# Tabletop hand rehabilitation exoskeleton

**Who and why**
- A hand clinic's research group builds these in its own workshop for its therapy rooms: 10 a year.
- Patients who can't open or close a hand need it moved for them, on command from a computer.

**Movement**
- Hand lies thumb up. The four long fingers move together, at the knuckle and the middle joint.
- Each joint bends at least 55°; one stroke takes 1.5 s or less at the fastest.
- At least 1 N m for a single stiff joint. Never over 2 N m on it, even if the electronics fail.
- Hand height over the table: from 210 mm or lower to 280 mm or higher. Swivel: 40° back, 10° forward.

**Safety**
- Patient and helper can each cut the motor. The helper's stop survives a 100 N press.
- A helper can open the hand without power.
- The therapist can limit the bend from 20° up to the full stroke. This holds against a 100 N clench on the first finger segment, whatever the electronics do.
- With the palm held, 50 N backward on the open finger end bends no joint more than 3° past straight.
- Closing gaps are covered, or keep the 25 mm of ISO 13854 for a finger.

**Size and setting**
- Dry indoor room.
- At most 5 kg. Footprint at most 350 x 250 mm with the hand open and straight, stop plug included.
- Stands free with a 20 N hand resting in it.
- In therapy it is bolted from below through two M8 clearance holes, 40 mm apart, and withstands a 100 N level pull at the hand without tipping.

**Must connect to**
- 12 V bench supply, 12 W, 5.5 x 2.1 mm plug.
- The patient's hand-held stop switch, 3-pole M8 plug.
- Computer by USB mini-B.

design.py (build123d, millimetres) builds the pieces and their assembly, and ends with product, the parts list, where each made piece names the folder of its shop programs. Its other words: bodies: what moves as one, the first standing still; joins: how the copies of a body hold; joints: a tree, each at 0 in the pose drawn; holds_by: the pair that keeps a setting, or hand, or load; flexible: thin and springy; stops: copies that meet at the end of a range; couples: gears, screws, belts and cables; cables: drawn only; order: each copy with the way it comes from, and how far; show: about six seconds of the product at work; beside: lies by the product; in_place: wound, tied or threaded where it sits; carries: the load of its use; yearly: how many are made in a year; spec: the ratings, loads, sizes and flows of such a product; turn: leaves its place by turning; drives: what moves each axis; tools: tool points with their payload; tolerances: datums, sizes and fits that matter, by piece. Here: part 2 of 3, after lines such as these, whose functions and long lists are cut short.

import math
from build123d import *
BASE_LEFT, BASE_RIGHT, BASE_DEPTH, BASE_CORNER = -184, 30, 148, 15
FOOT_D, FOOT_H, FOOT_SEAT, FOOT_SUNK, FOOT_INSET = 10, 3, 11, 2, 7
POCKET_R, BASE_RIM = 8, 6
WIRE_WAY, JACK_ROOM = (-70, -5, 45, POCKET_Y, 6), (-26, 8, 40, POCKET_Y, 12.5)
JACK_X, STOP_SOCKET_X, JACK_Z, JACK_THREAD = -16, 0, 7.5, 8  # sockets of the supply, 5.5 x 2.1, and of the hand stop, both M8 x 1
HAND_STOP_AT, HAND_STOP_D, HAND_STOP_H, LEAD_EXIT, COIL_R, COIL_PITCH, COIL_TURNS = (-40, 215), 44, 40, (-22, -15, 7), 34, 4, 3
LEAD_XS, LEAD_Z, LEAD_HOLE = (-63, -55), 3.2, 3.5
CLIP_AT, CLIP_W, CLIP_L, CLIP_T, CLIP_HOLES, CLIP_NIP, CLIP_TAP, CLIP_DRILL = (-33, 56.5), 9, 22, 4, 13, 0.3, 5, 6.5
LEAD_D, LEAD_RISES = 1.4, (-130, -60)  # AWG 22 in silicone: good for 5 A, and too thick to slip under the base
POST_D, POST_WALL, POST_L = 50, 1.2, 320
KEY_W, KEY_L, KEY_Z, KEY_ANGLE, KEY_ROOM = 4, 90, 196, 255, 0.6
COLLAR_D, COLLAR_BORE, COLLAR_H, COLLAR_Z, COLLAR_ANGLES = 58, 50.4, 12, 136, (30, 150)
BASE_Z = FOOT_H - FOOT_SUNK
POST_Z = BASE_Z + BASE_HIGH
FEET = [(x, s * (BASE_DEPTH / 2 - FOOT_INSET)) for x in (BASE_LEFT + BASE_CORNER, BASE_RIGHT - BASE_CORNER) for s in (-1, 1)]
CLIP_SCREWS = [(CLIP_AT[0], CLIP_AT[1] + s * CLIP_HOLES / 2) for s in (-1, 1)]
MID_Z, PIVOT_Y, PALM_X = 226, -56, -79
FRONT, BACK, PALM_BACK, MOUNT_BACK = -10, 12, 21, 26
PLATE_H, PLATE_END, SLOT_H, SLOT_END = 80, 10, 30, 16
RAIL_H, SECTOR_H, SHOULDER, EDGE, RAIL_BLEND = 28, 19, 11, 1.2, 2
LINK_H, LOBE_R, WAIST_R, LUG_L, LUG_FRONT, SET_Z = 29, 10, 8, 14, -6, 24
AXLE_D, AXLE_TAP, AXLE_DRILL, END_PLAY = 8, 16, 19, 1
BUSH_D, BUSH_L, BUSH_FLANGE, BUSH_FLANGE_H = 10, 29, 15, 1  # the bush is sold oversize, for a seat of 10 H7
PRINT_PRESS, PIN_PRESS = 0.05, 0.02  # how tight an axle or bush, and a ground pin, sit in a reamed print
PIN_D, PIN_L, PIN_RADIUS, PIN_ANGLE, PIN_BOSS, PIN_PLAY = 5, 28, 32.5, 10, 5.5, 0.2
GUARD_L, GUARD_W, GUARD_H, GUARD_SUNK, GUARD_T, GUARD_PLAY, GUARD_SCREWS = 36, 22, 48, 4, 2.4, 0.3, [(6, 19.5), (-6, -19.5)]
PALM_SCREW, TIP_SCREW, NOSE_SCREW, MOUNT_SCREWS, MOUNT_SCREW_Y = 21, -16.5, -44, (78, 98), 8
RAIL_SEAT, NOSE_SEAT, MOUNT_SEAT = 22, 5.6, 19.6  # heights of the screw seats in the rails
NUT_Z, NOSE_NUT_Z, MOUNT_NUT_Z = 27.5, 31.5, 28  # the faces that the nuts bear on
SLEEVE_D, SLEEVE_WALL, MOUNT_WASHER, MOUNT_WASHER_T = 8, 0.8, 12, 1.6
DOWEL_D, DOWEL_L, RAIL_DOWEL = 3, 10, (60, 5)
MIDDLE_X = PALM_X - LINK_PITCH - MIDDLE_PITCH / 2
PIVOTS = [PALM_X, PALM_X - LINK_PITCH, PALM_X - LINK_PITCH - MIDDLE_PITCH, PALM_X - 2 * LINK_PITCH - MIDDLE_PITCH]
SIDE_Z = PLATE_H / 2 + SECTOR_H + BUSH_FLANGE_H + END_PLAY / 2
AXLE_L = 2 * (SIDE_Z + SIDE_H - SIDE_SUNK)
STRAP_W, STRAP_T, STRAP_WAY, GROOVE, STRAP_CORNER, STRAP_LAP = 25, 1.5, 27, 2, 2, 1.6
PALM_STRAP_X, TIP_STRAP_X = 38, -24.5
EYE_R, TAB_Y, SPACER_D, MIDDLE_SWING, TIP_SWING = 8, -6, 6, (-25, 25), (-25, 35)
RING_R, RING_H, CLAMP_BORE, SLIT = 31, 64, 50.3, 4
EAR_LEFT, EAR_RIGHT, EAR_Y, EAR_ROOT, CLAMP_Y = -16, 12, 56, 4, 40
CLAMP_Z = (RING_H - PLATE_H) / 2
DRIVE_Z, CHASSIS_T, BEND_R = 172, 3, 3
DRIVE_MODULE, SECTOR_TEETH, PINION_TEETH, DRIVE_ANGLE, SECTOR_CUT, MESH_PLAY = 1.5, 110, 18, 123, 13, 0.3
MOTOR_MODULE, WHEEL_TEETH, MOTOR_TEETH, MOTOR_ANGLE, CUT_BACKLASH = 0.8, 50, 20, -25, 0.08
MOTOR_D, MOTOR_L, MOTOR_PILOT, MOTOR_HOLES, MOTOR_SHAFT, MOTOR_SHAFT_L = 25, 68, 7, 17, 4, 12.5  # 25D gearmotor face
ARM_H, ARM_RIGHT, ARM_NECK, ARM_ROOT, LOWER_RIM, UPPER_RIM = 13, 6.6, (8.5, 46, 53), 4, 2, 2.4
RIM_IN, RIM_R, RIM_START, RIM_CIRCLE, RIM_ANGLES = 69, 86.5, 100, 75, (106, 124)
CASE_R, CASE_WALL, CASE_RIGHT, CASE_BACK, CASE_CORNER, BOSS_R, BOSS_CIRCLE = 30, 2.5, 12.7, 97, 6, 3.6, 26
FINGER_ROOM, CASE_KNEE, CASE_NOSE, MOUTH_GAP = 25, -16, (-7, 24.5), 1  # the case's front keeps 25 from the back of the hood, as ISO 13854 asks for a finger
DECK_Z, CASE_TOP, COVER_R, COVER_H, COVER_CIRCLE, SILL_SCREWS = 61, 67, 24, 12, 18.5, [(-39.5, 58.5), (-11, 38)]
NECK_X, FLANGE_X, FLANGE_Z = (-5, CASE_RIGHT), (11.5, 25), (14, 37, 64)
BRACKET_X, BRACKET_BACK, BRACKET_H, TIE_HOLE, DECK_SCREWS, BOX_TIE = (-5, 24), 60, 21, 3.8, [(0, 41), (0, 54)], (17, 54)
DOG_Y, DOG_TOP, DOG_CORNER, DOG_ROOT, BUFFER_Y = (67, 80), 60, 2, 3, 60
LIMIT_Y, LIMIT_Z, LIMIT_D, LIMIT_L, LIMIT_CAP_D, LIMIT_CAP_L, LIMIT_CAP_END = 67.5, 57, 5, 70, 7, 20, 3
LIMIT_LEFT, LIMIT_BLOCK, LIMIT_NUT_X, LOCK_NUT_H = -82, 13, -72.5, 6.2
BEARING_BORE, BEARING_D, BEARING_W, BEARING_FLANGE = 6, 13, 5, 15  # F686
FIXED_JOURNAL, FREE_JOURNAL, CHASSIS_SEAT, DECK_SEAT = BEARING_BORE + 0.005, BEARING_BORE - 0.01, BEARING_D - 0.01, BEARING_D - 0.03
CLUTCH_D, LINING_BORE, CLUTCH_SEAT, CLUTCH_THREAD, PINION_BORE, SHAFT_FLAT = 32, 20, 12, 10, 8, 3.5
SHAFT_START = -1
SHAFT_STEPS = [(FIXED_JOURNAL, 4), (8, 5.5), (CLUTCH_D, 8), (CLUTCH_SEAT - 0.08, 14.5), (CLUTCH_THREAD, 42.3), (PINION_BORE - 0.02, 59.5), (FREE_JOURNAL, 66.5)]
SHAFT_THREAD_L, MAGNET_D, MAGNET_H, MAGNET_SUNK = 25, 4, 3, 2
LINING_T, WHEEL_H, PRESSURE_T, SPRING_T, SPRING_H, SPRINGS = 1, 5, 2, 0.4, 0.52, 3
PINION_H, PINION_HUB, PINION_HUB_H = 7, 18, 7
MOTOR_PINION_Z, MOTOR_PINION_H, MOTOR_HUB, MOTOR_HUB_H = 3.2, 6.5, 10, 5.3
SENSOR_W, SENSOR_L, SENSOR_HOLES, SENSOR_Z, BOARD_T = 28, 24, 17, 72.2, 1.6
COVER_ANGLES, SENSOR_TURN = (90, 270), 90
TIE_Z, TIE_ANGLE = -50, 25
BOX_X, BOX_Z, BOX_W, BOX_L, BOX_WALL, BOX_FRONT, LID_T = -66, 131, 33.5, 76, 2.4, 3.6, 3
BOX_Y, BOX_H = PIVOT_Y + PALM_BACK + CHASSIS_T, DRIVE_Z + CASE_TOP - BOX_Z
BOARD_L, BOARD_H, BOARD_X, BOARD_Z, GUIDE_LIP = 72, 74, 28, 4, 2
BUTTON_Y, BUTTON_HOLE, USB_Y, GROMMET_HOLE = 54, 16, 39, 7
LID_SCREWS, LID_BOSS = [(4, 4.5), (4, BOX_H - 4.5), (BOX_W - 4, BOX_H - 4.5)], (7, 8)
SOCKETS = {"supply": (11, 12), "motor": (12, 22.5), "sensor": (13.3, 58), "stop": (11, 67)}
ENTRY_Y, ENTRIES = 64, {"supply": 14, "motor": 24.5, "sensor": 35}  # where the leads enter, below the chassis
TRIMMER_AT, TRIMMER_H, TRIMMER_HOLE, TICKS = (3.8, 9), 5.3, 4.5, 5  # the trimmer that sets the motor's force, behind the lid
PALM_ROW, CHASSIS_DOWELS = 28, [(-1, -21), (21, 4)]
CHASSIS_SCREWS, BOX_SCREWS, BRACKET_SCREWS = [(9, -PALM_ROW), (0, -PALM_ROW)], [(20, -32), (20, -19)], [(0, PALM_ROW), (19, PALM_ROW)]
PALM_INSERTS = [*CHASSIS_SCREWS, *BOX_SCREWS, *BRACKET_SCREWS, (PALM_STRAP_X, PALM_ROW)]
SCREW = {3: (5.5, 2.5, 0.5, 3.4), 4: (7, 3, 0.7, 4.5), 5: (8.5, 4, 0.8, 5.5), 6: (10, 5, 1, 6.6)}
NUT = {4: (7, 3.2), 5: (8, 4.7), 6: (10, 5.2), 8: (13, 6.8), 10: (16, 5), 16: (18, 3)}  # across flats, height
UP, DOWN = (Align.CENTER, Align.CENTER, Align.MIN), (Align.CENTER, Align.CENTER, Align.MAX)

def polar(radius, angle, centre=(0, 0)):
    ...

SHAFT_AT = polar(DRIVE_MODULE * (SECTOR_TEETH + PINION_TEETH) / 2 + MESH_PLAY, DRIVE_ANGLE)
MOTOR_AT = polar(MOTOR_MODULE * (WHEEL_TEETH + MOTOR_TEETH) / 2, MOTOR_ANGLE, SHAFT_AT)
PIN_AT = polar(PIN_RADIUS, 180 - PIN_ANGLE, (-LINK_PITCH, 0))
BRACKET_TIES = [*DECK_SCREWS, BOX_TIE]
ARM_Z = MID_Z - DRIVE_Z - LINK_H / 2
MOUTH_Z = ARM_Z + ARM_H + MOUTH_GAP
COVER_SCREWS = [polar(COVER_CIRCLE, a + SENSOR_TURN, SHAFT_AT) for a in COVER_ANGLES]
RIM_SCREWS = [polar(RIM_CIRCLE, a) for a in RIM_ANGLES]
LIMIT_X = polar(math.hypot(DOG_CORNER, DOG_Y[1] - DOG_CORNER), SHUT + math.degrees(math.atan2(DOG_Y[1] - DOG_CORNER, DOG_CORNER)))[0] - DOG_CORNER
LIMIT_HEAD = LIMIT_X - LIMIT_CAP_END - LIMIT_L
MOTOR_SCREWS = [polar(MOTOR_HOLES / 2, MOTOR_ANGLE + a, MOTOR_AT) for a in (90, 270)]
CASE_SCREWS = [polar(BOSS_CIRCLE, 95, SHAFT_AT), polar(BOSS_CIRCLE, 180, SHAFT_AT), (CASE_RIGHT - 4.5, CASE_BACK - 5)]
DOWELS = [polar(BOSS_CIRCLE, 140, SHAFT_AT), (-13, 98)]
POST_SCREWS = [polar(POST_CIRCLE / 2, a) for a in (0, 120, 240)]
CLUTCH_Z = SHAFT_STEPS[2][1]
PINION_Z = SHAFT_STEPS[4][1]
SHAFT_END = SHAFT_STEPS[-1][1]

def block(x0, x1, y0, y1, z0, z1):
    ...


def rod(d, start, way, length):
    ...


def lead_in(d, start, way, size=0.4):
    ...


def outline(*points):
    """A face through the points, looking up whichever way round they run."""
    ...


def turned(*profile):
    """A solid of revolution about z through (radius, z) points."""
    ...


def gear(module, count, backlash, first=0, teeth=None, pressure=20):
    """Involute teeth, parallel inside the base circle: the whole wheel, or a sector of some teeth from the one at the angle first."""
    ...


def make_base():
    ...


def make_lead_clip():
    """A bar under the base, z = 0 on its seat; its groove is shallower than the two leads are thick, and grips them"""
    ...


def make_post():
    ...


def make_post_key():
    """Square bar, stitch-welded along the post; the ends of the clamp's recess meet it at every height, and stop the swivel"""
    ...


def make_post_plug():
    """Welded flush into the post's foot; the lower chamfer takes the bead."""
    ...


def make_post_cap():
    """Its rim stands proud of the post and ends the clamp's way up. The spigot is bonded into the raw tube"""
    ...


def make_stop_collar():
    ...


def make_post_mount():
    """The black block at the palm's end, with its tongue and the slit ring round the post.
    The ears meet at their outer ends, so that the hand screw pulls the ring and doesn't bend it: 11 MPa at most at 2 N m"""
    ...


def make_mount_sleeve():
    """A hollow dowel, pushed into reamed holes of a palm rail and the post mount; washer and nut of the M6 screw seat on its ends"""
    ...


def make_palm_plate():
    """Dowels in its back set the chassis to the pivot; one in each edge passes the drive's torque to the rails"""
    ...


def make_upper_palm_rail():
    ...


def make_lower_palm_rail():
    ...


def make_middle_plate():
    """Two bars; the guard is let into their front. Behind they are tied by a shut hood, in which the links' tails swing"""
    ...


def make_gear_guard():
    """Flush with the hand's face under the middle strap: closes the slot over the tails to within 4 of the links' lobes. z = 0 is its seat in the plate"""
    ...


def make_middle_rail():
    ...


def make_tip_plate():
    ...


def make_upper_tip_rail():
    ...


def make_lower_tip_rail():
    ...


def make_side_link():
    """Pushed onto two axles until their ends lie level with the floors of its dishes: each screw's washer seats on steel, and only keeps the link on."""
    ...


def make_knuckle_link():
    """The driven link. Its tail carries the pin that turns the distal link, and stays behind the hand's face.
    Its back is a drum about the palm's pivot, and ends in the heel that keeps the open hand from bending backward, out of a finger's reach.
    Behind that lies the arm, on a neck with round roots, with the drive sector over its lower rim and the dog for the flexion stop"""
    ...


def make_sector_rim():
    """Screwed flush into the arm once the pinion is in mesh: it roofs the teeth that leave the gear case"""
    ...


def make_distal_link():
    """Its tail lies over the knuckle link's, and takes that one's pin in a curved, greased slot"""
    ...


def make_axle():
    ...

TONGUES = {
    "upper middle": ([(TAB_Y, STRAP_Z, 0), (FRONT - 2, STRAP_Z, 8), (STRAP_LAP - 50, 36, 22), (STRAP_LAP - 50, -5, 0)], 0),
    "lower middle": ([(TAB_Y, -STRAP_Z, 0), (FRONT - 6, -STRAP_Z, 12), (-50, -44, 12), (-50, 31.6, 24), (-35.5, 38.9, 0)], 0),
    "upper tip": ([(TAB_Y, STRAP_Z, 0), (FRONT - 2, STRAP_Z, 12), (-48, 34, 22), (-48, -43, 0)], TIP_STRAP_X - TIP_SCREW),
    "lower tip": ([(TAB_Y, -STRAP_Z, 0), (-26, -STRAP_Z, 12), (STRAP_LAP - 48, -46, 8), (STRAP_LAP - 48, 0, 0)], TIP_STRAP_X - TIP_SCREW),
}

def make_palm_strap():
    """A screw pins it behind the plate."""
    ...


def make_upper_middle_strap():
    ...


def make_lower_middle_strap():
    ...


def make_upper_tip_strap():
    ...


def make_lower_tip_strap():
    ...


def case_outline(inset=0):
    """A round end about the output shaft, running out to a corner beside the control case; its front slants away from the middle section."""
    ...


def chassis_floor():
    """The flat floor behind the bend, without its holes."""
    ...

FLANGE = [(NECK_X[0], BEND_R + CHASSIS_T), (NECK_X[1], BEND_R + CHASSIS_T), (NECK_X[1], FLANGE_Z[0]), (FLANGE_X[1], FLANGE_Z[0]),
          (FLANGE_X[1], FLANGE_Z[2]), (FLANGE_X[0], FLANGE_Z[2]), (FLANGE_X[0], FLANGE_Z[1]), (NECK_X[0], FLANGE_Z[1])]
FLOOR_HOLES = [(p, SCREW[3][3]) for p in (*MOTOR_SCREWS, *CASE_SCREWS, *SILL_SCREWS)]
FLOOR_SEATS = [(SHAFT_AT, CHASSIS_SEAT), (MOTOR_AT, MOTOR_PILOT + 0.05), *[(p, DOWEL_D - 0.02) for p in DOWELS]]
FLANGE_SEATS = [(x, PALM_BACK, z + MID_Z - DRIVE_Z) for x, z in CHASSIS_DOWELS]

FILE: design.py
def make_chassis():
    floor, bend = chassis_floor(), BEND_R + CHASSIS_T
    with BuildPart() as part:
        extrude(floor, CHASSIS_T)
        with BuildSketch(Plane.YZ.offset(NECK_X[0])):
            with Locations((PALM_BACK + bend, bend)):
                Circle(bend)
                Circle(BEND_R, mode=Mode.SUBTRACT)
                Rectangle(bend, bend, align=Align.MAX, mode=Mode.INTERSECT)
        extrude(amount=NECK_X[1] - NECK_X[0])
        with BuildSketch(Plane.XZ.offset(-PALM_BACK)):
            add(outline(*FLANGE))
            with Locations(*[(x, z + MID_Z - DRIVE_Z) for x, z in CHASSIS_SCREWS + BOX_SCREWS]):
                Circle(SCREW[4][3] / 2, mode=Mode.SUBTRACT)
        extrude(amount=-CHASSIS_T)
        add([rod(d, (*at, 0), (0, 0, 1), CHASSIS_T) for at, d in FLOOR_HOLES + FLOOR_SEATS], mode=Mode.SUBTRACT)
        add([rod(DOWEL_D - 0.02, at, (0, 1, 0), CHASSIS_T) for at in FLANGE_SEATS], mode=Mode.SUBTRACT)
    return part.part


def make_top_bracket():
    """Ties the tops of gear case and control case to the palm; z = 0 is its seat on them."""
    (x0, x1), bend = BRACKET_X, BEND_R + CHASSIS_T
    with BuildPart() as part:
        with BuildSketch(Plane.YZ.offset(x0)) as side:
            add(outline((PALM_BACK, 0), (BRACKET_BACK, 0), (BRACKET_BACK, CHASSIS_T), (PALM_BACK + CHASSIS_T, CHASSIS_T), (PALM_BACK + CHASSIS_T, BRACKET_H), (PALM_BACK, BRACKET_H)))
            fillet(side.vertices().sort_by_distance((PALM_BACK, 0))[0], bend)
            fillet(side.vertices().sort_by_distance((PALM_BACK + CHASSIS_T, CHASSIS_T))[0], BEND_R)
        extrude(amount=x1 - x0)
        add([rod(SCREW[4][3], (x, PALM_BACK, z + MID_Z - DRIVE_Z - CASE_TOP), (0, 1, 0), CHASSIS_T) for x, z in BRACKET_SCREWS], mode=Mode.SUBTRACT)
        add([rod(TIE_HOLE, (*at, 0), (0, 0, 1), CHASSIS_T) for at in BRACKET_TIES], mode=Mode.SUBTRACT)
    return part.part


def make_gear_case():
    """Stands on the chassis; its deck carries the upper bearing, and a block with the flexion stop's nut. The knuckle link's arm swings through its mouth."""
    outer, inner, flats, half = case_outline(), case_outline(CASE_WALL), NUT[LIMIT_D][0], LIMIT_BLOCK / 2
    with BuildPart() as part:
        with BuildSketch(Plane.XY.offset(CHASSIS_T)):
            add(outer)
        extrude(amount=CASE_TOP - CHASSIS_T)
        with BuildSketch(Plane.XY.offset(CHASSIS_T)) as room:
            add(inner)
            with Locations(*CASE_SCREWS, *DOWELS):
                Circle(BOSS_R, mode=Mode.SUBTRACT)
            fillet([v for v in room.vertices() if any(abs(math.dist((v.X, v.Y), at) - BOSS_R) < 0.01 for at in CASE_SCREWS + DOWELS) and inner.wire().distance_to(v) < 0.01], 1)
        extrude(amount=DECK_Z - CHASSIS_T, mode=Mode.SUBTRACT)
        with BuildSketch():
            Circle(RIM_R + MOUTH_GAP)
            split(bisect_by=Plane.YZ.offset(CASE_RIGHT - CASE_WALL), keep=Keep.BOTTOM)
            Rectangle(RIM_R, 2 * (PALM_BACK + 8))
        extrude(amount=MOUTH_Z, mode=Mode.SUBTRACT)
        add(block(LIMIT_LEFT, LIMIT_X - LIMIT_CAP_L, LIMIT_Y - half, LIMIT_Y + half, LIMIT_Z - half, CASE_TOP))
        add([rod(LIMIT_D + 0.3, (LIMIT_LEFT, LIMIT_Y, LIMIT_Z), (1, 0, 0), LIMIT_X - LIMIT_LEFT),
             block(LIMIT_NUT_X - 0.1, LIMIT_NUT_X + LOCK_NUT_H + 0.1, LIMIT_Y - flats / 2 - 0.15, LIMIT_Y + flats / 2 + 0.15, LIMIT_Z - half, LIMIT_Z + 0.6 * flats)], mode=Mode.SUBTRACT)
        add([rod(DECK_SEAT, (*SHAFT_AT, DECK_Z), (0, 0, 1), CASE_TOP), lead_in(DECK_SEAT, (*SHAFT_AT, DECK_Z), (0, 0, 1), 0.3)], mode=Mode.SUBTRACT)
        add([rod(4, (*at, DECK_Z), (0, 0, 1), CASE_TOP) for at in DECK_SCREWS + COVER_SCREWS], mode=Mode.SUBTRACT)
        add([rod(4, (*at, CHASSIS_T), (0, 0, 1), 9) for at in CASE_SCREWS], mode=Mode.SUBTRACT)
        add([rod(DOWEL_D + 0.05, (*at, CHASSIS_T), (0, 0, 1), DOWEL_L + 1) for at in DOWELS], mode=Mode.SUBTRACT)
    return part.part


def make_case_sill():
    """The gear case's front wall below the arm. It comes up with the chassis, as the case comes down over the arm."""
    floor, inner = chassis_floor(), case_outline(CASE_WALL)
    with BuildPart() as part:
        with BuildSketch(Plane.XY.offset(CHASSIS_T)) as wall:
            add(floor)
            add(inner, mode=Mode.SUBTRACT)
            with Locations(*SILL_SCREWS):
                Circle(BOSS_R)
            Circle(RIM_R + MOUTH_GAP - 0.3, mode=Mode.INTERSECT)
            split(bisect_by=Plane.YZ.offset(CASE_NOSE[0]), keep=Keep.BOTTOM)
            fillet(wall.vertices().sort_by(Axis.X)[0], 0.8)
        extrude(amount=ARM_Z - MOUTH_GAP - CHASSIS_T)
        add([rod(4, (*at, CHASSIS_T), (0, 0, 1), 9) for at in SILL_SCREWS], mode=Mode.SUBTRACT)
    return part.part


def make_sensor_cover():
    """The round blue cover; it holds the angle sensor's board over the shaft's end."""
    seat, ceiling = SENSOR_Z - CASE_TOP, COVER_H - CASE_WALL
    screws = [polar(COVER_CIRCLE, a) for a in COVER_ANGLES]
    with BuildPart() as part:
        Cylinder(COVER_R, COVER_H, align=UP)
        chamfer(part.edges().group_by(Axis.Z)[-1], 1)
        with BuildSketch():
            Circle(COVER_R - CASE_WALL)
            with Locations(*screws):
                Circle(COVER_R - CASE_WALL - COVER_CIRCLE + 2, mode=Mode.SUBTRACT)
        extrude(amount=ceiling, mode=Mode.SUBTRACT)
        with Locations((0, -SENSOR_HOLES / 2, seat), (0, SENSOR_HOLES / 2, seat)):
            Cylinder(2.7, ceiling - seat, align=UP)
            Cylinder(0.95, ceiling - seat + 1, align=UP, mode=Mode.SUBTRACT)
        for at in screws:
            add([rod(SCREW[3][3], (*at, 0), (0, 0, 1), COVER_H), lead_in(SCREW[3][3], (*at, COVER_H), (0, 0, -1), 1.7)], mode=Mode.SUBTRACT)
        add(block(COVER_R - 5, COVER_R, -2, 2, 0, 4), mode=Mode.SUBTRACT)
    return part.part


def make_output_shaft():
    """Two journals, the clutch's flange, seat and M10 x 1 thread, and one flat for pressure plate and pinion."""
    (first, _), (last, _) = SHAFT_STEPS[0], SHAFT_STEPS[-1]
    profile, z = [(0, SHAFT_START), (first / 2 - 0.4, SHAFT_START)], SHAFT_START + 0.4
    for k, (d, top) in enumerate(SHAFT_STEPS):
        profile += [(d / 2, z), (d / 2, top)] if k < 3 else [(d / 2, z), (d / 2, top - 0.4), (d / 2 - 0.4, top)]
        z = top
    profile += [(MAGNET_D / 2 + 0.05, SHAFT_END), (MAGNET_D / 2 + 0.05, SHAFT_END - MAGNET_SUNK), (0, SHAFT_END - MAGNET_SUNK)]
    with BuildPart() as part:
        add(turned(*profile))
        add(block(SHAFT_FLAT, CLUTCH_D, -CLUTCH_D, CLUTCH_D, SHAFT_STEPS[3][1], SHAFT_STEPS[5][1]), mode=Mode.SUBTRACT)
    return part.part


def make_output_pinion():
    teeth = gear(DRIVE_MODULE, PINION_TEETH, CUT_BACKLASH)
    with BuildPart() as part:
        extrude(teeth, PINION_H)
        Cylinder(PINION_HUB / 2, PINION_H + PINION_HUB_H, align=UP)
        Cylinder(PINION_BORE / 2, PINION_H + PINION_HUB_H, align=UP, mode=Mode.SUBTRACT)
        add(rod(4, (0, 0, PINION_H + PINION_HUB_H / 2), (1, 0, 0), PINION_HUB), mode=Mode.SUBTRACT)
    return part.part


def make_motor_pinion():
    teeth = gear(MOTOR_MODULE, MOTOR_TEETH, CUT_BACKLASH)
    with BuildPart() as part:
        with BuildSketch(Plane.XY.offset(MOTOR_HUB_H)):
            add(teeth)
        extrude(amount=MOTOR_PINION_H)
        Cylinder(MOTOR_HUB / 2, MOTOR_HUB_H, align=UP)
        Cylinder(MOTOR_SHAFT / 2, MOTOR_HUB_H + MOTOR_PINION_H, align=UP, mode=Mode.SUBTRACT)
        add(rod(3, (0, 0, MOTOR_HUB_H / 2), (1, 0, 0), MOTOR_HUB), mode=Mode.SUBTRACT)
    return part.part


def make_clutch_wheel():
    teeth = gear(MOTOR_MODULE, WHEEL_TEETH, CUT_BACKLASH)
    with BuildPart() as part:
        extrude(teeth, WHEEL_H)
        Cylinder(CLUTCH_SEAT / 2, WHEEL_H, align=UP, mode=Mode.SUBTRACT)
    return part.part


def make_clutch_lining():
    """Bonded to each side of the wheel."""
    with BuildPart() as part:
        Cylinder(CLUTCH_D / 2, LINING_T, align=UP)
        Cylinder(LINING_BORE / 2, LINING_T, align=UP, mode=Mode.SUBTRACT)
    return part.part


def make_pressure_plate():
    with BuildPart() as part:
        with BuildSketch():
            Circle(CLUTCH_THREAD / 2 + 0.15)
            split(bisect_by=Plane.YZ.offset(SHAFT_FLAT + 0.15), keep=Keep.BOTTOM)
        hole = extrude(amount=PRESSURE_T, mode=Mode.PRIVATE)
        Cylinder(CLUTCH_D / 2, PRESSURE_T, align=UP)
        add(hole, mode=Mode.SUBTRACT)
    return part.part


# ---------------------------------------------------------------- control

def socket_in_box(name):
    """Where a socket of the control board lies in the case: (y, z)."""
    from_rear, up = SOCKETS[name]
    return BOX_L - 0.2 - from_rear, BOARD_Z + up


def entry_notch(start, play=0):
    """The notch in the case's left wall that the grommets run into, or with some play the lid's tongue in it; start is the y of their centres."""
    low, high = min(ENTRIES.values()) - GROMMET_HOLE / 2 - 2, max(ENTRIES.values()) + GROMMET_HOLE / 2 + 2
    return block(0, BOX_WALL, start + play, start + BOX_L - ENTRY_Y, low + play, high - play)


def make_control_case():
    """Open at the back. The board is plugged while it stands out of its two guides, and slides home with its leads, whose grommets run into an open notch.
    The stop button stands on the roof, to be pressed downward; its nut is trapped between the lid's two upper bosses."""
    slot = (BOARD_X - BOARD_T - 0.15, BOARD_X + 0.15)
    with BuildPart() as part:
        with BuildSketch(Plane.XZ):
            RectangleRounded(BOX_W, BOX_H, 3, align=Align.MIN)
        extrude(amount=-BOX_L)
        with BuildSketch(Plane.XZ.offset(-BOX_FRONT)):
            with Locations((BOX_WALL, BOX_WALL)):
                Rectangle(BOX_W - 2 * BOX_WALL, BOX_H - 2 * BOX_WALL, align=Align.MIN)
            with Locations(*LID_SCREWS):
                RectangleRounded(*LID_BOSS, 2, mode=Mode.SUBTRACT)
        extrude(amount=-BOX_L, mode=Mode.SUBTRACT)
        for z0, z1 in ((1, BOARD_Z + GUIDE_LIP), (BOARD_Z + BOARD_H - GUIDE_LIP, BOARD_Z + BOARD_H + 2)):
            add(block(slot[0] - 2, BOX_W - 1, 1, BOX_L, z0, z1))
        add(block(*slot, BOX_FRONT, BOX_L, BOARD_Z - 0.05, BOARD_Z + BOARD_H + 0.25), mode=Mode.SUBTRACT)
        add([rod(4, (x, BOX_L, z), (0, -1, 0), 9) for x, z in LID_SCREWS], mode=Mode.SUBTRACT)
        add(rod(4, (PALM_X + BOX_TIE[0] - BOX_X, PIVOT_Y + BOX_TIE[1] - BOX_Y, BOX_H), (0, 0, -1), 6.5), mode=Mode.SUBTRACT)
        add([rod(SCREW[4][3], (PALM_X + x - BOX_X, 0, MID_Z + z - BOX_Z), (0, 1, 0), BOX_FRONT) for x, z in BOX_SCREWS], mode=Mode.SUBTRACT)
        add([entry_notch(ENTRY_Y), *[rod(GROMMET_HOLE, (0, ENTRY_Y, z), (1, 0, 0), BOX_WALL) for z in ENTRIES.values()]], mode=Mode.SUBTRACT)
        add(rod(BUTTON_HOLE + 0.3, (BOX_W / 2, BUTTON_Y, BOX_H), (0, 0, -1), BOX_WALL), mode=Mode.SUBTRACT)
    return part.part


def make_control_lid():
    """Its tongue closes the notch behind the grommets; its window takes a mini-B USB plug. A screwdriver reaches the force trimmer through the hole with the ticks."""
    trimmer = (BOARD_X - BOARD_T - TRIMMER_H, BOARD_Z + TRIMMER_AT[1])
    with BuildPart() as part:
        with BuildSketch(Plane.XZ):
            RectangleRounded(BOX_W, BOX_H, 3, align=Align.MIN)
        extrude(amount=-LID_T)
        chamfer(part.edges().group_by(Axis.Y)[-1], 0.5)
        with BuildSketch(Plane.XZ):
            with Locations((BOARD_X - 8, BOARD_Z + USB_Y)):
                RectangleRounded(16, 13, 2)
            with Locations(*LID_SCREWS):
                Circle(SCREW[3][3] / 2)
            with Locations(trimmer):
                Circle(TRIMMER_HOLE / 2)
        extrude(amount=-LID_T, mode=Mode.SUBTRACT)
        with BuildSketch(Plane.XZ.offset(-LID_T)):
            with Locations(trimmer):
                with PolarLocations(TRIMMER_HOLE + 0.5, TICKS, -50, 280, endpoint=True):
                    Rectangle(2.5, 0.8)
        extrude(amount=0.4, mode=Mode.SUBTRACT)
        add(entry_notch(ENTRY_Y - BOX_L, 0.25))
        add([rod(GROMMET_HOLE, (0, ENTRY_Y - BOX_L, z), (1, 0, 0), BOX_WALL) for z in ENTRIES.values()], mode=Mode.SUBTRACT)
    return part.part


def make_control_board():
    with BuildPart() as part:
        Box(BOARD_L, BOARD_H, BOARD_T, align=Align.MIN)
    return part.part


def make_sensor_board():
    with BuildPart() as part:
        Box(SENSOR_W, SENSOR_L, BOARD_T, align=UP)
        with Locations((0, -SENSOR_HOLES / 2), (0, SENSOR_HOLES / 2)):
            Cylinder(1.1, BOARD_T, align=UP, mode=Mode.SUBTRACT)
    return part.part


# ---------------------------------------------------------------- bought parts

def socketed(body, key, top, depth):
    with BuildPart() as part:
        add(body)
        with BuildSketch(Plane.XY.offset(top)):
            RegularPolygon(key / 2, 6, major_radius=False)
        extrude(amount=-depth, mode=Mode.SUBTRACT)
    return part.part


def cap_screw(d, length):
    head, key, r = SCREW[d][0] / 2, SCREW[d][1], d / 2
    return socketed(turned((0, -length), (0.76 * r, -length), (r, 0.12 * d - length), (r, 0), (head, 0), (head, 0.9 * d), (head - 0.08 * d, d), (0, d)), key, d, 0.55 * d)


def sunk_screw(d, length):
    r = d / 2
    return socketed(turned((0, -length), (0.8 * r, -length), (r, 0.1 * d - length), (r, -0.62 * d), (1.12 * d, 0), (0, 0)), 2 * d / 3, 0, 0.44 * d)


def set_screw(d, length):
    r = d / 2
    return socketed(turned((0, -length), (0.76 * r, -length), (r, 0.12 * d - length), (r, 0), (0, 0)), r, 0, 0.45 * d)


def tapping_screw():
    return socketed(turned((0, -6.5), (0.2, -6.5), (1.1, -4.7), (1.1, 0), (2.1, 0), (2.1, 1.1), (1.4, 1.8), (0, 1.8)), 1.4, 1.8, 1)


def nut(d):
    flats, height = NUT[d]
    with BuildPart() as part:
        with BuildSketch():
            RegularPolygon(flats / 2, 6, major_radius=False)
            Circle(d / 2, mode=Mode.SUBTRACT)
        extrude(amount=height)
    return part.part


def ring(bore, outside, z0, z1):
    return turned((bore / 2, z0), (outside / 2, z0), (outside / 2, z1), (bore / 2, z1))


def dowel_pin(d, length):
    r, c = d / 2, d / 10
    return turned((0, 0), (r - c, 0), (r, c), (r, length - c), (r - c, length), (0, length))


def flanged(bore, outside, length, flange, flange_h):
    """A sleeve from z = 0 down, with its flange above."""
    return turned((bore / 2, -length), (outside / 2 - 0.3, -length), (outside / 2, 0.3 - length), (outside / 2, 0), (flange / 2, 0), (flange / 2, flange_h), (bore / 2, flange_h))


def grommet(bore, hole, wall):
    b, r, lip = bore / 2, hole / 2, hole / 2 + 1.5
    return turned((b, -wall - 1), (lip, -wall - 1), (lip, -wall), (r, -wall), (r, 0), (lip, 0), (lip, 1), (b, 1))


def make_gearmotor():
    """Gearbox, motor and encoder cap below the face at z = 0; the plug sits on the cap's +x side."""
    r = MOTOR_D / 2
    with BuildPart() as part:
        add(turned((0, -MOTOR_L), (r - 3, -MOTOR_L), (r - 1.5, 1.5 - MOTOR_L), (r - 1.5, -56), (r - 0.3, -56), (r - 0.3, -25), (r, -25), (r, 0),
                   (MOTOR_PILOT / 2, 0), (MOTOR_PILOT / 2, 2.5), (MOTOR_SHAFT / 2, 2.5), (MOTOR_SHAFT / 2, -8), (0, -8)))
        add(block(8, 15, -7, 7, -65, -59))
        with Locations((MOTOR_HOLES / 2, 0), (-MOTOR_HOLES / 2, 0)):
            Cylinder(1.5, 6, align=DOWN, mode=Mode.SUBTRACT)
    return part.part


def make_gearmotor_shaft():
    with BuildPart() as part:
        add(rod(MOTOR_SHAFT - 0.02, (0, 0, -7.9), (0, 0, 1), MOTOR_SHAFT_L + 7.9))
        add(block(MOTOR_SHAFT / 2 - 0.5, MOTOR_SHAFT, -MOTOR_SHAFT, MOTOR_SHAFT, 3.5, MOTOR_SHAFT_L), mode=Mode.SUBTRACT)
    return part.part


def make_hand_screw():
    """Star knob with an M8 x 30 stud."""
    with BuildPart() as part:
        with BuildSketch(Plane.XY.offset(9)):
            Circle(16)
            with PolarLocations(18, 6):
                Circle(5.5, mode=Mode.SUBTRACT)
        extrude(amount=12)
        chamfer(part.faces().sort_by(Axis.Z)[-1].edges(), 1)
        add(turned((0, -30), (3.2, -30), (4, -29.2), (4, 0), (7.5, 0), (7.5, 9), (0, 9)))
    return part.part


def make_stop_switch():
    """Bezel on the panel at z = 0, M16 x 1 barrel, contact block and two tags."""
    with BuildPart() as part:
        add(turned((0, -26), (7.4, -26), (7.4, -12), (8, -12), (8, 0), (10, 0), (10, 4), (4, 4), (4, -4), (0, -4)))
        with Locations((-4, 0, -26), (4, 0, -26)):
            Box(0.6, 3, 6, align=DOWN)
    return part.part


def make_stop_mushroom():
    with BuildPart() as part:
        add(turned((0, -1), (3.95, -1), (3.95, 7), (13, 7), (13, 16), (0, 16)))
        fillet(part.edges().group_by(Axis.Z)[-1], 4)
    return part.part


def make_limit_screw():
    """Knurled knob with an M5 x 70 stud; the knurl is left out"""
    r = LIMIT_D / 2
    with BuildPart() as part:
        add(turned((0, -LIMIT_L), (r - 0.5, -LIMIT_L), (r, 0.5 - LIMIT_L), (r, 0), (5, 0), (5, 6), (10, 6), (10, 11), (9, 12), (0, 12)))
    return part.part


def make_lock_nut():
    with BuildPart() as part:
        add(nut(LIMIT_D))
        add(turned((LIMIT_D / 2, NUT[LIMIT_D][1]), (3.75, NUT[LIMIT_D][1]), (3.2, LOCK_NUT_H), (LIMIT_D / 2, LOCK_NUT_H)))
    return part.part


def make_hand_stop():
    """The patient's own stop, for the free hand: a round grip on z = 0, with the switch's bezel on top and a sleeve from which the lead runs toward -x."""
    r = HAND_STOP_D / 2
    with BuildPart() as part:
        Cylinder(r, HAND_STOP_H, align=UP)
        fillet(part.edges().filter_by(GeomType.CIRCLE), 3)
        add([rod(20, (0, 0, HAND_STOP_H), (0, 0, 1), 4), rod(6, (0, LEAD_EXIT[1], LEAD_EXIT[2]), (-1, 0, 0), -LEAD_EXIT[0])])
        add(rod(8, (0, 0, HAND_STOP_H - 4), (0, 0, 1), 8), mode=Mode.SUBTRACT)
    return part.part


def make_cable_tie():
    """Round the motor's can, over the two supply leads on its +x side."""
    can = MOTOR_D / 2 - 0.3
    with BuildPart() as part:
        with BuildSketch():
            Circle(can + 1)
            with Locations((can + 0.5, 0)):
                Circle(LEAD_D + 1.6)
                Circle(LEAD_D + 0.6, mode=Mode.SUBTRACT)
            with Locations((-can - 2, 0)):
                Rectangle(4, 4.5)
            Circle(can, mode=Mode.SUBTRACT)
        extrude(amount=1.25, both=True)
    return part.part


# ---------------------------------------------------------------- places

def facing(origin, way, x_dir=None):
    return Plane(origin, x_dir=x_dir, z_dir=way).location


def in_module(x, y=0, z=0):
    return x, PIVOT_Y + y, MID_Z + z


def in_drive(at, z):
    return PALM_X + at[0], PIVOT_Y + at[1], DRIVE_Z + z


def in_box(x, y, z):
    return BOX_X + x, BOX_Y + y, BOX_Z + z


def both_edges(x, y, z, x_dir=(1, 0, 0)):
    """A place at the height z above the middle, looking up, and its twin below, looking down."""
    return [facing(in_module(x, y, s * z), (0, 0, s), x_dir) for s in (1, -1)]


LOWEST, HIGHEST = COLLAR_Z + COLLAR_H - MID_Z + PLATE_H / 2, POST_Z + POST_L - MID_Z + PLATE_H / 2 - RING_H
RAIL_SCREWS = [PALM_X + PALM_SCREW, MIDDLE_X, PIVOTS[3] + TIP_SCREW]
JOINT_XS = [(PIVOTS[0] + PIVOTS[1]) / 2, (PIVOTS[2] + PIVOTS[3]) / 2]
SHAFT_TURN, MOTOR_TURN = DRIVE_ANGLE, MOTOR_ANGLE
PRESSURE_Z = CLUTCH_Z + 2 * LINING_T + WHEEL_H
SPRING_Z = PRESSURE_Z + PRESSURE_T
BUTTON_AT = in_box(BOX_W / 2, BUTTON_Y, BOX_H)
CLIP_Z = BASE_Z + WIRE_WAY[-1]
STOP_SOCKET_AT, SOCKET_L, SOCKET_THREAD_L, PLUG_L = (STOP_SOCKET_X, BASE_DEPTH / 2, BASE_Z + JACK_Z), 7, 5, 30  # M8 connector to IEC 61076-2-104
LIMIT_AT, LIMIT_TURNS = in_drive((LIMIT_HEAD, LIMIT_Y), LIMIT_Z), (LIMIT_LEFT - LIMIT_HEAD) / SCREW[LIMIT_D][2]

if __name__ == "__main__":
    middle_rail, side_link, axle, lining, sleeve = make_middle_rail(), make_side_link(), make_axle(), make_clutch_lining(), make_mount_sleeve()
    bush = flanged(AXLE_D + 0.06, BUSH_D + PRINT_PRESS, BUSH_L, BUSH_FLANGE, BUSH_FLANGE_H)
    outer_ring, inner_ring = flanged(8.3, BEARING_D, BEARING_W - 1, BEARING_FLANGE, 1), ring(BEARING_BORE, 8.2, 1 - BEARING_W, 1)
    disc_spring = turned((5.1, SPRING_H), (5.1, SPRING_H - SPRING_T), (9.4, 0), (10, 0), (10, SPRING_T), (5.7, SPRING_H))  # 0.9 high when free
    foot = turned((0, -FOOT_H), (4.2, -FOOT_H), (FOOT_D / 2, 0), (0, 0))
    jack = turned((0, -13), (3.25, -13), (3.25, -8), (4, -8), (4, 0), (5, 0), (5, 2), (2.85, 2), (2.85, -7), (1, -7), (1, 0), (0, 0))
    stop_socket = turned((0, -13), (3.25, -13), (3.25, -8), (4, -8), (4, 0), (5.5, 0), (5.5, SOCKET_L), (4, SOCKET_L), (4, 1), (0, 1))
    stop_plug = turned((0, -SOCKET_THREAD_L), (4, -SOCKET_THREAD_L), (4, 0), (5, 0), (5, 20), (3, PLUG_L), (0, PLUG_L))
    limit_cap = turned((0, -LIMIT_CAP_END), (LIMIT_CAP_D / 2, -LIMIT_CAP_END), (LIMIT_CAP_D / 2, LIMIT_CAP_L - LIMIT_CAP_END), (LIMIT_D / 2 - 0.1, LIMIT_CAP_L - LIMIT_CAP_END), (LIMIT_D / 2 - 0.1, 0), (0, 0))
    mushroom, spacer = make_stop_mushroom(), ring(4.3, SPACER_D, 0, GROOVE)
    dowel, washer6 = dowel_pin(DOWEL_D, DOWEL_L), ring(6.4, MOUNT_WASHER, 0, MOUNT_WASHER_T)
    insert3, insert4, nut4, nut6, washer5 = ring(3, 4, -5, 0), ring(4, 5, -8, 0), nut(4), nut(6), ring(5.3, 10, 0, 1)
    m3x8, m4x12, m4x20, m4x40, m5x16, m6x40 = (cap_screw(*s) for s in ((3, 8), (4, 12), (4, 20), (4, 40), (5, 16), (6, 40)))
    sunk3x8, sunk3x16, sunk6x25, set4x4, set4x8 = sunk_screw(3, 8), sunk_screw(3, 16), sunk_screw(6, 25), set_screw(4, 4), set_screw(4, 8)
    clutch_nut, tapping = nut(10), tapping_screw()
    base_grommet, case_grommet = ring(1.5, LEAD_HOLE - 0.04, -BASE_RIM - 1, 1), grommet(4, GROMMET_HOLE, BOX_WALL)

    palm, middle, tip, drive = Pos(in_module(PALM_X)), Pos(in_module(MIDDLE_X)), Pos(in_module(PIVOTS[3])), Pos(in_drive((0, 0), 0))
    upper, lower, flip = Pos(0, 0, PLATE_H / 2), Pos(0, 0, -PLATE_H / 2), Rot(180, 0, 0)
    shaft = Pos(in_drive(SHAFT_AT, 0)) * Rot(0, 0, SHAFT_TURN)
    motor = Pos(in_drive(MOTOR_AT, 0)) * Rot(0, 0, MOTOR_TURN)
    bearings = [Pos(in_drive(SHAFT_AT, CHASSIS_T)), Pos(in_drive(SHAFT_AT, DECK_Z)) * flip]
    sensor = Pos(in_drive(SHAFT_AT, 0)) * Rot(0, 0, SENSOR_TURN)

    guard = facing(in_module(MIDDLE_X, FRONT + GUARD_SUNK), (0, -1, 0), (1, 0, 0))
    down, back, left, right = (0, 0, -1), (0, 1, 0), (-1, 0, 0), (1, 0, 0)
    button = facing(BUTTON_AT, (0, 0, 1), back)
    springs = [Pos(0, 0, SPRING_Z + (k + k % 2) * SPRING_H) * Rot(180 * (k % 2), 0, 0) for k in range(SPRINGS)]

    assembly = Compound(children=[
        Pos(0, 0, BASE_Z) * make_base(),  # Base-1
        *[Pos(*at, FOOT_H) * foot for at in FEET],  # Foot
        facing((JACK_X, BASE_DEPTH / 2, BASE_Z + JACK_Z), back) * jack,  # Supply socket-1
        facing(STOP_SOCKET_AT, back) * stop_socket,  # Hand stop socket-1
        facing(STOP_SOCKET_AT, back) * Pos(0, 0, SOCKET_L) * stop_plug,  # Hand stop plug-1
        Pos(*HAND_STOP_AT) * make_hand_stop(),  # Hand stop-1
        Pos(*HAND_STOP_AT, HAND_STOP_H) * mushroom,  # Hand stop button-1
        *[facing((x, BASE_DEPTH / 2, BASE_Z + LEAD_Z), back) * base_grommet for x in LEAD_XS],  # Base grommet
        Pos(*CLIP_AT, CLIP_Z) * make_lead_clip(),  # Lead clip-1
        *[facing((*at, CLIP_Z - CLIP_T + 0.04), down) * sunk3x8 for at in CLIP_SCREWS],  # Clip screw
        Pos(0, 0, POST_Z) * make_post(),  # Post-1
        Pos(0, 0, POST_Z) * make_post_plug(),  # Post plug-1
        Pos(*polar((POST_D + KEY_W) / 2, KEY_ANGLE), KEY_Z) * Rot(0, 0, KEY_ANGLE) * make_post_key(),  # Post key-1
        *[facing((*at, BASE_Z + 0.28), down) * sunk6x25 for at in POST_SCREWS],  # Post screw
        Pos(0, 0, COLLAR_Z) * make_stop_collar(),  # Stop collar-1
        *[facing((*polar(POST_D / 2 + 4, a), COLLAR_Z + COLLAR_H / 2), (*polar(1, a), 0)) * set4x4 for a in COLLAR_ANGLES],  # Collar set screw
        Pos(0, 0, POST_Z + POST_L) * make_post_cap(),  # Post cap-1

        Pos(0, 0, MID_Z) * make_post_mount(),  # Post mount-1
        facing((EAR_RIGHT + 1.6, CLAMP_Y, MID_Z + CLAMP_Z), right) * make_hand_screw(),  # Hand screw-1
        facing((EAR_RIGHT, CLAMP_Y, MID_Z + CLAMP_Z), right) * ring(8.4, 16, 0, 1.6),  # Clamp washer-1
        facing((EAR_LEFT, CLAMP_Y, MID_Z + CLAMP_Z), right, (0, 0, 1)) * nut(8),  # Clamp nut-1
        palm * make_palm_plate(),  # Palm plate-1
        palm * upper * make_upper_palm_rail(),  # Upper palm rail-1
        palm * lower * make_lower_palm_rail(),  # Lower palm rail-1
        *[p * sleeve for x in MOUNT_SCREWS for p in both_edges(PALM_X + x, MOUNT_SCREW_Y, MOUNT_NUT_Z)],  # Mount sleeve
        *[p * washer6 for x in MOUNT_SCREWS for p in both_edges(PALM_X + x, MOUNT_SCREW_Y, PLATE_H / 2 + MOUNT_SEAT)],  # Mount washer
        *[p * m6x40 for x in MOUNT_SCREWS for p in both_edges(PALM_X + x, MOUNT_SCREW_Y, PLATE_H / 2 + MOUNT_SEAT + MOUNT_WASHER_T)],  # Mount screw
        *[p * nut6 for x in MOUNT_SCREWS for p in both_edges(PALM_X + x, MOUNT_SCREW_Y, MOUNT_NUT_Z - NUT[6][1], back)],  # Mount nut
        middle * make_middle_plate(),  # Middle plate-1
        *[p * middle_rail for p in (middle * upper, middle * lower * Rot(0, 180, 0))],  # Middle rail
        guard * make_gear_guard(),  # Gear guard-1
        *[guard * Pos(*at, GUARD_SUNK - 0.04) * sunk3x8 for at in GUARD_SCREWS],  # Guard screw
        *[guard * Pos(*at, 0) * insert3 for at in GUARD_SCREWS],  # Guard insert
        tip * make_tip_plate(),  # Tip plate-1
        tip * upper * make_upper_tip_rail(),  # Upper tip rail-1
        tip * lower * make_lower_tip_rail(),  # Lower tip rail-1
        *[p * m4x40 for x in RAIL_SCREWS for p in both_edges(x, 0, PLATE_H / 2 + RAIL_SEAT)],  # Rail screw
        *[p * m4x20 for p in both_edges(PIVOTS[3] + NOSE_SCREW, 0, PLATE_H / 2 + NOSE_SEAT)],  # Nose screw
        *[p * nut4 for x in RAIL_SCREWS for p in both_edges(x, 0, NUT_Z - NUT[4][1], back)],  # Rail nut
        *[p * nut4 for p in both_edges(PIVOTS[3] + NOSE_SCREW, 0, NOSE_NUT_Z - NUT[4][1], back)],  # Rail nut
        *[p * bush for x in PIVOTS for p in both_edges(x, 0, PLATE_H / 2 + SECTOR_H)],  # Bush
        palm * Pos(PALM_STRAP_X, 0, 0) * make_palm_strap(),  # Palm strap-1
        facing(in_module(PALM_X + PALM_STRAP_X, PALM_BACK + STRAP_T, PALM_ROW), back) * ring(4.3, 9, 0, 0.8),  # Strap washer-1
        facing(in_module(PALM_X + PALM_STRAP_X, PALM_BACK + STRAP_T + 0.8, PALM_ROW), back) * m4x12,  # Strap screw-1
        *[p * spacer for x in RAIL_SCREWS[1:] for p in both_edges(x, 0, PLATE_H / 2 - GROOVE)],  # Strap spacer
        middle * make_upper_middle_strap(),  # Upper middle strap-1
        middle * make_lower_middle_strap(),  # Lower middle strap-1
        tip * Pos(TIP_SCREW, 0, 0) * make_upper_tip_strap(),  # Upper tip strap-1
        tip * Pos(TIP_SCREW, 0, 0) * make_lower_tip_strap(),  # Lower tip strap-1

        palm * Pos(0, 0, -LINK_H / 2) * make_knuckle_link(),  # Knuckle link-1
        drive * Pos(0, 0, ARM_Z + ARM_H - UPPER_RIM) * make_sector_rim(),  # Sector rim-1
        *[Pos(in_drive(at, ARM_Z + ARM_H - UPPER_RIM)) * insert3 for at in RIM_SCREWS],  # Rim insert
        *[Pos(in_drive(at, ARM_Z + ARM_H - 0.04)) * sunk3x8 for at in RIM_SCREWS],  # Rim screw
        tip * Pos(0, 0, -LINK_H / 2) * make_distal_link(),  # Distal link-1
        palm * Pos(*PIN_AT, -PIN_L / 2) * dowel_pin(PIN_D, PIN_L),  # Tail pin-1
        *[Pos(in_module(x)) * axle for x in PIVOTS],  # Axle
        *[facing(in_module(x, BACK, SET_Z - LINK_H / 2), back) * ring(4, 5, -6, 0) for x in PIVOTS],  # Link insert
        *[facing(in_module(x, AXLE_D / 2 + 8, SET_Z - LINK_H / 2), back) * set4x8 for x in PIVOTS],  # Link set screw
        *[p * side_link for x in JOINT_XS for p in both_edges(x, 0, SIDE_Z)],  # Side link
        *[p * washer5 for x in PIVOTS for p in both_edges(x, 0, AXLE_L / 2)],  # Axle washer
        *[p * m5x16 for x in PIVOTS for p in both_edges(x, 0, AXLE_L / 2 + 1)],  # Axle screw

        drive * make_chassis(),  # Chassis-1
        *[facing(in_module(PALM_X + x, PALM_BACK, z), back) * insert4 for x, z in PALM_INSERTS],  # Palm insert
        *[facing(in_module(PALM_X + x, PALM_BACK + CHASSIS_T, z), back) * m4x12 for x, z in CHASSIS_SCREWS],  # Chassis screw
        *[facing(in_module(PALM_X + x, PALM_BACK + CHASSIS_T + BOX_FRONT, z), back) * m4x12 for x, z in BOX_SCREWS],  # Chassis screw
        Pos(in_drive(MOTOR_AT, 0)) * Rot(0, 0, MOTOR_ANGLE + 90) * make_gearmotor(),  # Gearmotor-1
        motor * make_gearmotor_shaft(),  # Gearmotor shaft-1
        motor * Pos(0, 0, MOTOR_PINION_Z) * make_motor_pinion(),  # Motor pinion-1
        motor * facing((MOTOR_SHAFT / 2 + 2.5, 0, MOTOR_PINION_Z + MOTOR_HUB_H / 2), right) * set_screw(3, 3),  # Motor set screw-1
        *[Pos(in_drive(at, CHASSIS_T)) * m3x8 for at in MOTOR_SCREWS],  # Motor screw
        *[p * outer_ring for p in bearings],  # Bearing outer ring
        *[p * inner_ring for p in bearings],  # Bearing inner ring
        shaft * make_output_shaft(),  # Output shaft-1
        *[shaft * Pos(0, 0, z) * lining for z in (CLUTCH_Z, PRESSURE_Z - LINING_T)],  # Clutch lining
        Pos(in_drive(SHAFT_AT, CLUTCH_Z + LINING_T)) * Rot(0, 0, MOTOR_ANGLE + 180 / WHEEL_TEETH) * make_clutch_wheel(),  # Clutch wheel-1
        shaft * Pos(0, 0, PRESSURE_Z) * make_pressure_plate(),  # Pressure plate-1
        *[shaft * p * disc_spring for p in springs],  # Disc spring
        *[shaft * Pos(0, 0, SPRING_Z + SPRINGS * SPRING_H + k * NUT[10][1]) * clutch_nut for k in (0, 1)],  # Clutch nut
        shaft * Pos(0, 0, PINION_Z) * make_output_pinion(),  # Output pinion-1
        shaft * facing((SHAFT_FLAT + 5, 0, PINION_Z + PINION_H + PINION_HUB_H / 2), right) * set_screw(4, 5),  # Pinion set screw-1
        shaft * Pos(0, 0, SHAFT_END - MAGNET_SUNK) * turned((0, 0), (MAGNET_D / 2, 0), (MAGNET_D / 2, MAGNET_H), (0, MAGNET_H)),  # Sensor magnet-1
        Pos(in_drive(MOTOR_AT, TIE_Z)) * Rot(0, 0, TIE_ANGLE) * make_cable_tie(),  # Cable tie-1
        *[Pos(in_drive(at, 0)) * dowel for at in DOWELS],  # Dowel
        *[drive * facing((x, y + CHASSIS_T, z), (0, -1, 0)) * dowel for x, y, z in FLANGE_SEATS],  # Dowel
        *[p * dowel for p in both_edges(PALM_X + RAIL_DOWEL[0], RAIL_DOWEL[1], (PLATE_H - DOWEL_L) / 2)],  # Dowel
        drive * make_case_sill(),  # Case sill-1
        *[facing(in_drive(at, CHASSIS_T), down) * insert3 for at in SILL_SCREWS],  # Sill insert
        *[facing(in_drive(at, 0), down) * m3x8 for at in SILL_SCREWS],  # Sill screw
        drive * make_gear_case(),  # Gear case-1
        facing(in_drive((CASE_RIGHT - CASE_WALL, BUFFER_Y), ARM_Z + ARM_H / 2), right) * foot,  # Stop buffer-1
        facing(in_drive((LIMIT_NUT_X, LIMIT_Y), LIMIT_Z), right, (0, 0, 1)) * make_lock_nut(),  # Limit nut-1
        facing(LIMIT_AT, left) * make_limit_screw(),  # Limit screw-1
        facing(LIMIT_AT, left) * Pos(0, 0, -LIMIT_L) * limit_cap,  # Limit cap-1
        *[facing(in_drive(at, 0), down) * m3x8 for at in CASE_SCREWS],  # Case screw
        *[facing(in_drive(at, CHASSIS_T), down) * insert3 for at in CASE_SCREWS],  # Case insert
        *[Pos(in_drive(at, CASE_TOP)) * insert3 for at in COVER_SCREWS],  # Case insert
        sensor * Pos(0, 0, CASE_TOP) * make_sensor_cover(),  # Sensor cover-1
        *[Pos(in_drive(at, CASE_TOP + COVER_H - 0.04)) * sunk3x16 for at in COVER_SCREWS],  # Cover screw
        sensor * Pos(0, 0, SENSOR_Z) * flip * make_sensor_board(),  # Sensor board-1
        *[sensor * Pos(0, s * SENSOR_HOLES / 2, SENSOR_Z - BOARD_T) * flip * tapping for s in (-1, 1)],  # Sensor screw

        Pos(in_box(0, 0, 0)) * make_control_case(),  # Control case-1
        Pos(in_drive((0, 0), CASE_TOP)) * make_top_bracket(),  # Top bracket-1
        *[facing(in_module(PALM_X + x, PALM_BACK + CHASSIS_T, z), back) * m4x12 for x, z in BRACKET_SCREWS],  # Bracket screw
        *[Pos(in_drive(at, CASE_TOP)) * insert3 for at in BRACKET_TIES],  # Top insert
        *[Pos(in_drive(at, CASE_TOP + CHASSIS_T)) * m3x8 for at in BRACKET_TIES],  # Top screw
        *[facing(in_box(0, ENTRY_Y, z), left) * case_grommet for z in ENTRIES.values()],  # Case grommet
        facing(in_box(BOARD_X, BOX_L - 0.2, BOARD_Z), left, (0, -1, 0)) * make_control_board(),  # Control board-1
        Pos(in_box(0, BOX_L, 0)) * make_control_lid(),  # Control lid-1
        *[facing(in_box(x, BOX_L, z), back) * insert3 for x, z in LID_SCREWS],  # Lid insert
        *[facing(in_box(x, BOX_L + LID_T, z), back) * m3x8 for x, z in LID_SCREWS],  # Lid screw
        button * make_stop_switch(),  # Stop switch-1
        button * mushroom,  # Stop button-1
        button * Pos(0, 0, -BOX_WALL - NUT[16][1]) * nut(16),  # Stop switch nut-1
    ])


# ---------------------------------------------------------------- product

def copies(name, *numbers):
    return [f"{name}-{n}" for n in numbers]


def made(name, material, finish, **more):
    return {name: {"folder": name.lower().replace(" ", "_"), "material": material, "finish": finish, **more}}


def thread(male, d, pitch, start, end):
    return {"male": male, "d": d, "pitch": pitch, "from": list(start), "to": list(end)}


def put(names, way, travel):
    return {"put": [names] if isinstance(names, str) else names, "from": way, "travel": travel}


def hinge(name, on, at, **more):
    return {"name": name, "type": "hinge", "on": on, "moves": name, "at": list(at), "axis": [0, 0, 1], **more}


BLUE, LIME, NAVY, BLACK = "#2c46b4 plastic", "#a4cc2c plastic", "#18284e plastic", "#19191b plastic"
MOTOR = "DC gear motor 25D high-power 99:1, 12 V 11 W, 0.38 N m at 85 rpm and 0.9 A, with Hall encoder and suppression"
BEARING, STOP = "flanged ball bearing F686ZZ 6x13x5", "emergency stop switch 16 mm, latching, normally closed, 24 V 5 A"
HAND_STOP = "hand-held emergency stop switch, latching, normally closed, 24 V 3 A, with 0.8 m lead"
ABOVE, BELOW, BEHIND, AHEAD, LEFT, RIGHT = [0, 0, 1], [0, 0, -1], [0, 1, 0], [0, -1, 0], [-1, 0, 0], [1, 0, 0]


def section_steps(straps, rails, bushes, screws):
    """Straps, rails with their bushes, and rail screws of one section; rails, bushes and screws are given as upper, lower."""
    steps = [{"put": [strap], "in_place": "wound"} for strap in straps]
    for rail, own, screw, way in zip(rails, bushes, screws, (ABOVE, BELOW)):
        steps += [put(rail, way, 30), put(own, way, 45), put(screw, way, 50)]
    return steps


def cuffs(end):
    """Both cuffs at one end of their swing, or straight."""
    return {f"{name} strap": 0 if end is None else (TIP_SWING if "tip" in name else MIDDLE_SWING)[end] for name in TONGUES}


def joint_steps(first):
    """Two axles from the number first on, their side links and screws."""
    steps = [put(copies("Axle", first, first + 1), ABOVE, 140)]
    for k, way in enumerate((ABOVE, BELOW)):
        ends = (2 * first - 1 + k, 2 * first + 1 + k)
        steps += [put(f"Side link-{first + k}", way, 20), put(copies("Axle washer", *ends), way, 10), put(copies("Axle screw", *ends), way, 25)]
    return steps + [put(copies("Link set screw", first, first + 1), BEHIND, 25)]


def link_body(first, link):
    ends = range(2 * first - 1, 2 * first + 3)
    return [link, *copies("Axle", first, first + 1), *copies("Link insert", first, first + 1), *copies("Link set screw", first, first + 1),
            *copies("Side link", first, first + 1), *copies("Axle washer", *ends), *copies("Axle screw", *ends)]


def lead(d, finish, *points):
    return {"d": d, "finish": finish, "through": [[body, list(at), list(way)] for body, at, way in points]}


def at_socket(name, dy=0):
    """Through its grommet to its socket; a lead whose socket lies higher up climbs to it in a loop forward."""
    (y, z), entry = socket_in_box(name), ENTRIES[name]
    loop = [(in_box(17, y - 11, entry + 1), AHEAD), (in_box(12, y - 27, (entry + z) / 2), (-0.4, 0, 1)), (in_box(6, y - 13, z), BEHIND)]
    climb = [("palm", *p) for p in loop] if z - entry > 20 else []
    return [*[("palm", in_box(x, ENTRY_Y + dy, entry), RIGHT) for x in (-3, BOX_WALL + 1)], *climb, ("palm", in_box(BOARD_X - BOARD_T - 8, y + dy, z), RIGHT)]


def supply_lead(k, hairpin, hang):
    """From a tag of the hand stop's socket (plus) or the supply's (minus) under the clip and out of the base; in a hairpin along its rear edge, which gives 150 mm for height and swivel;
    then up under the tie on the motor, and on in a bow to the board."""
    x, s, z, rear, table = LEAD_XS[k], 2 * k - 1, BASE_Z + LEAD_Z, BASE_DEPTH / 2, LEAD_D / 2 + 0.1
    y, out, tail, tie = CLIP_AT[1] + 0.75 * s, rear + 6 + 1.6 * k, in_drive(MOTOR_AT, -MOTOR_L - 2), polar(MOTOR_D / 2 + 0.5, TIE_ANGLE + 3.3 * s, MOTOR_AT)
    gripped = [((CLIP_AT[0] + dx, y, CLIP_Z - (LEAD_D - CLIP_NIP) / 2), LEFT) for dx in (CLIP_W / 2 + 1, -CLIP_W / 2 - 1)]
    tag = (STOP_SOCKET_X + 2, JACK_X - 2)[k]
    on_stand = [((tag, rear - 13, BASE_Z + JACK_Z), AHEAD), ((tag - 6, y - 1, CLIP_Z - 1), LEFT), *gripped, ((x + 8, y, z), LEFT), ((x, rear - 8, z), BEHIND), ((x, rear + 1, z), BEHIND),
                ((x - 6, out, z - 1.5 * (1 - k)), LEFT), ((x - 25, out, table), LEFT), ((hairpin, out, table), LEFT), ((hairpin - 4.3, out + 4.3, table), BEHIND), ((hairpin, out + 8.6, table), RIGHT),
                ((LEAD_RISES[k] - 10, out + 8.6, table), RIGHT), ((LEAD_RISES[k], rear + 8, z + 8), (0, -0.5, 1)), *hang]
    on_palm = [((tail[0] - 5 + 3 * s, tail[1] - 6, tail[2] - 6), ABOVE), ((tail[0] + 6, tail[1] + s + 2, tail[2] - 2), (1, 0.4, 0)),
               (in_drive(tie, 6 - MOTOR_L), ABOVE), (in_drive(tie, TIE_Z + 3), ABOVE), (in_box(-16, ENTRY_Y + 0.8 * s, 11), (1, 0.2, 0.5))]
    return lead(LEAD_D, "grey plastic", *[("stand", *p) for p in on_stand], *[("palm", *p) for p in on_palm], *at_socket("supply", 0.8 * s))


def stop_lead(s):
    """From a tag of the stop switch in a loop forward, which lets the board come out for plugging."""
    (y, z), middle = socket_in_box("stop"), BOX_W / 2
    way = [(in_box(middle, BUTTON_Y + 4 * s, BOX_H - 32), BELOW), (in_box(middle - 2, BUTTON_Y - 10, z - 2 - s), AHEAD), (in_box(10, 25 - s, z - s), LEFT),
           (in_box(5, 40, z - s), BEHIND), (in_box(6, y - 8, z - s), BEHIND), (in_box(BOARD_X - BOARD_T - 8, y + 1.25 * s, z), RIGHT)]
    return lead(1.4, "red plastic", *[("palm", *p) for p in way])


def hand_stop_lead():
    """From the grip's sleeve in a flat coil on the table, and on to its plug."""
    (x, y), (px, py, pz), table = HAND_STOP_AT, STOP_SOCKET_AT, 1.8
    coil = [((*polar(COIL_R + COIL_PITCH * a / 360, -a, HAND_STOP_AT), table), (*polar(1, -a - 90), 0)) for a in range(180, 360 * COIL_TURNS + 1, 45)]
    way = [((x + LEAD_EXIT[0], y + LEAD_EXIT[1], LEAD_EXIT[2]), LEFT), *coil, ((px, py + 70, table), AHEAD), ((px, py + SOCKET_L + PLUG_L, pz), AHEAD)]
    return lead(3.4, "black rubber", *[("stand", *p) for p in way])


motor_plug = polar(15, MOTOR_ANGLE + 90, MOTOR_AT)
sensor_way = lambda r, z: in_drive(polar(r, SENSOR_TURN, SHAFT_AT), z)

product = {
    "name": "Tabletop hand rehabilitation exoskeleton",
    "yearly": 10,
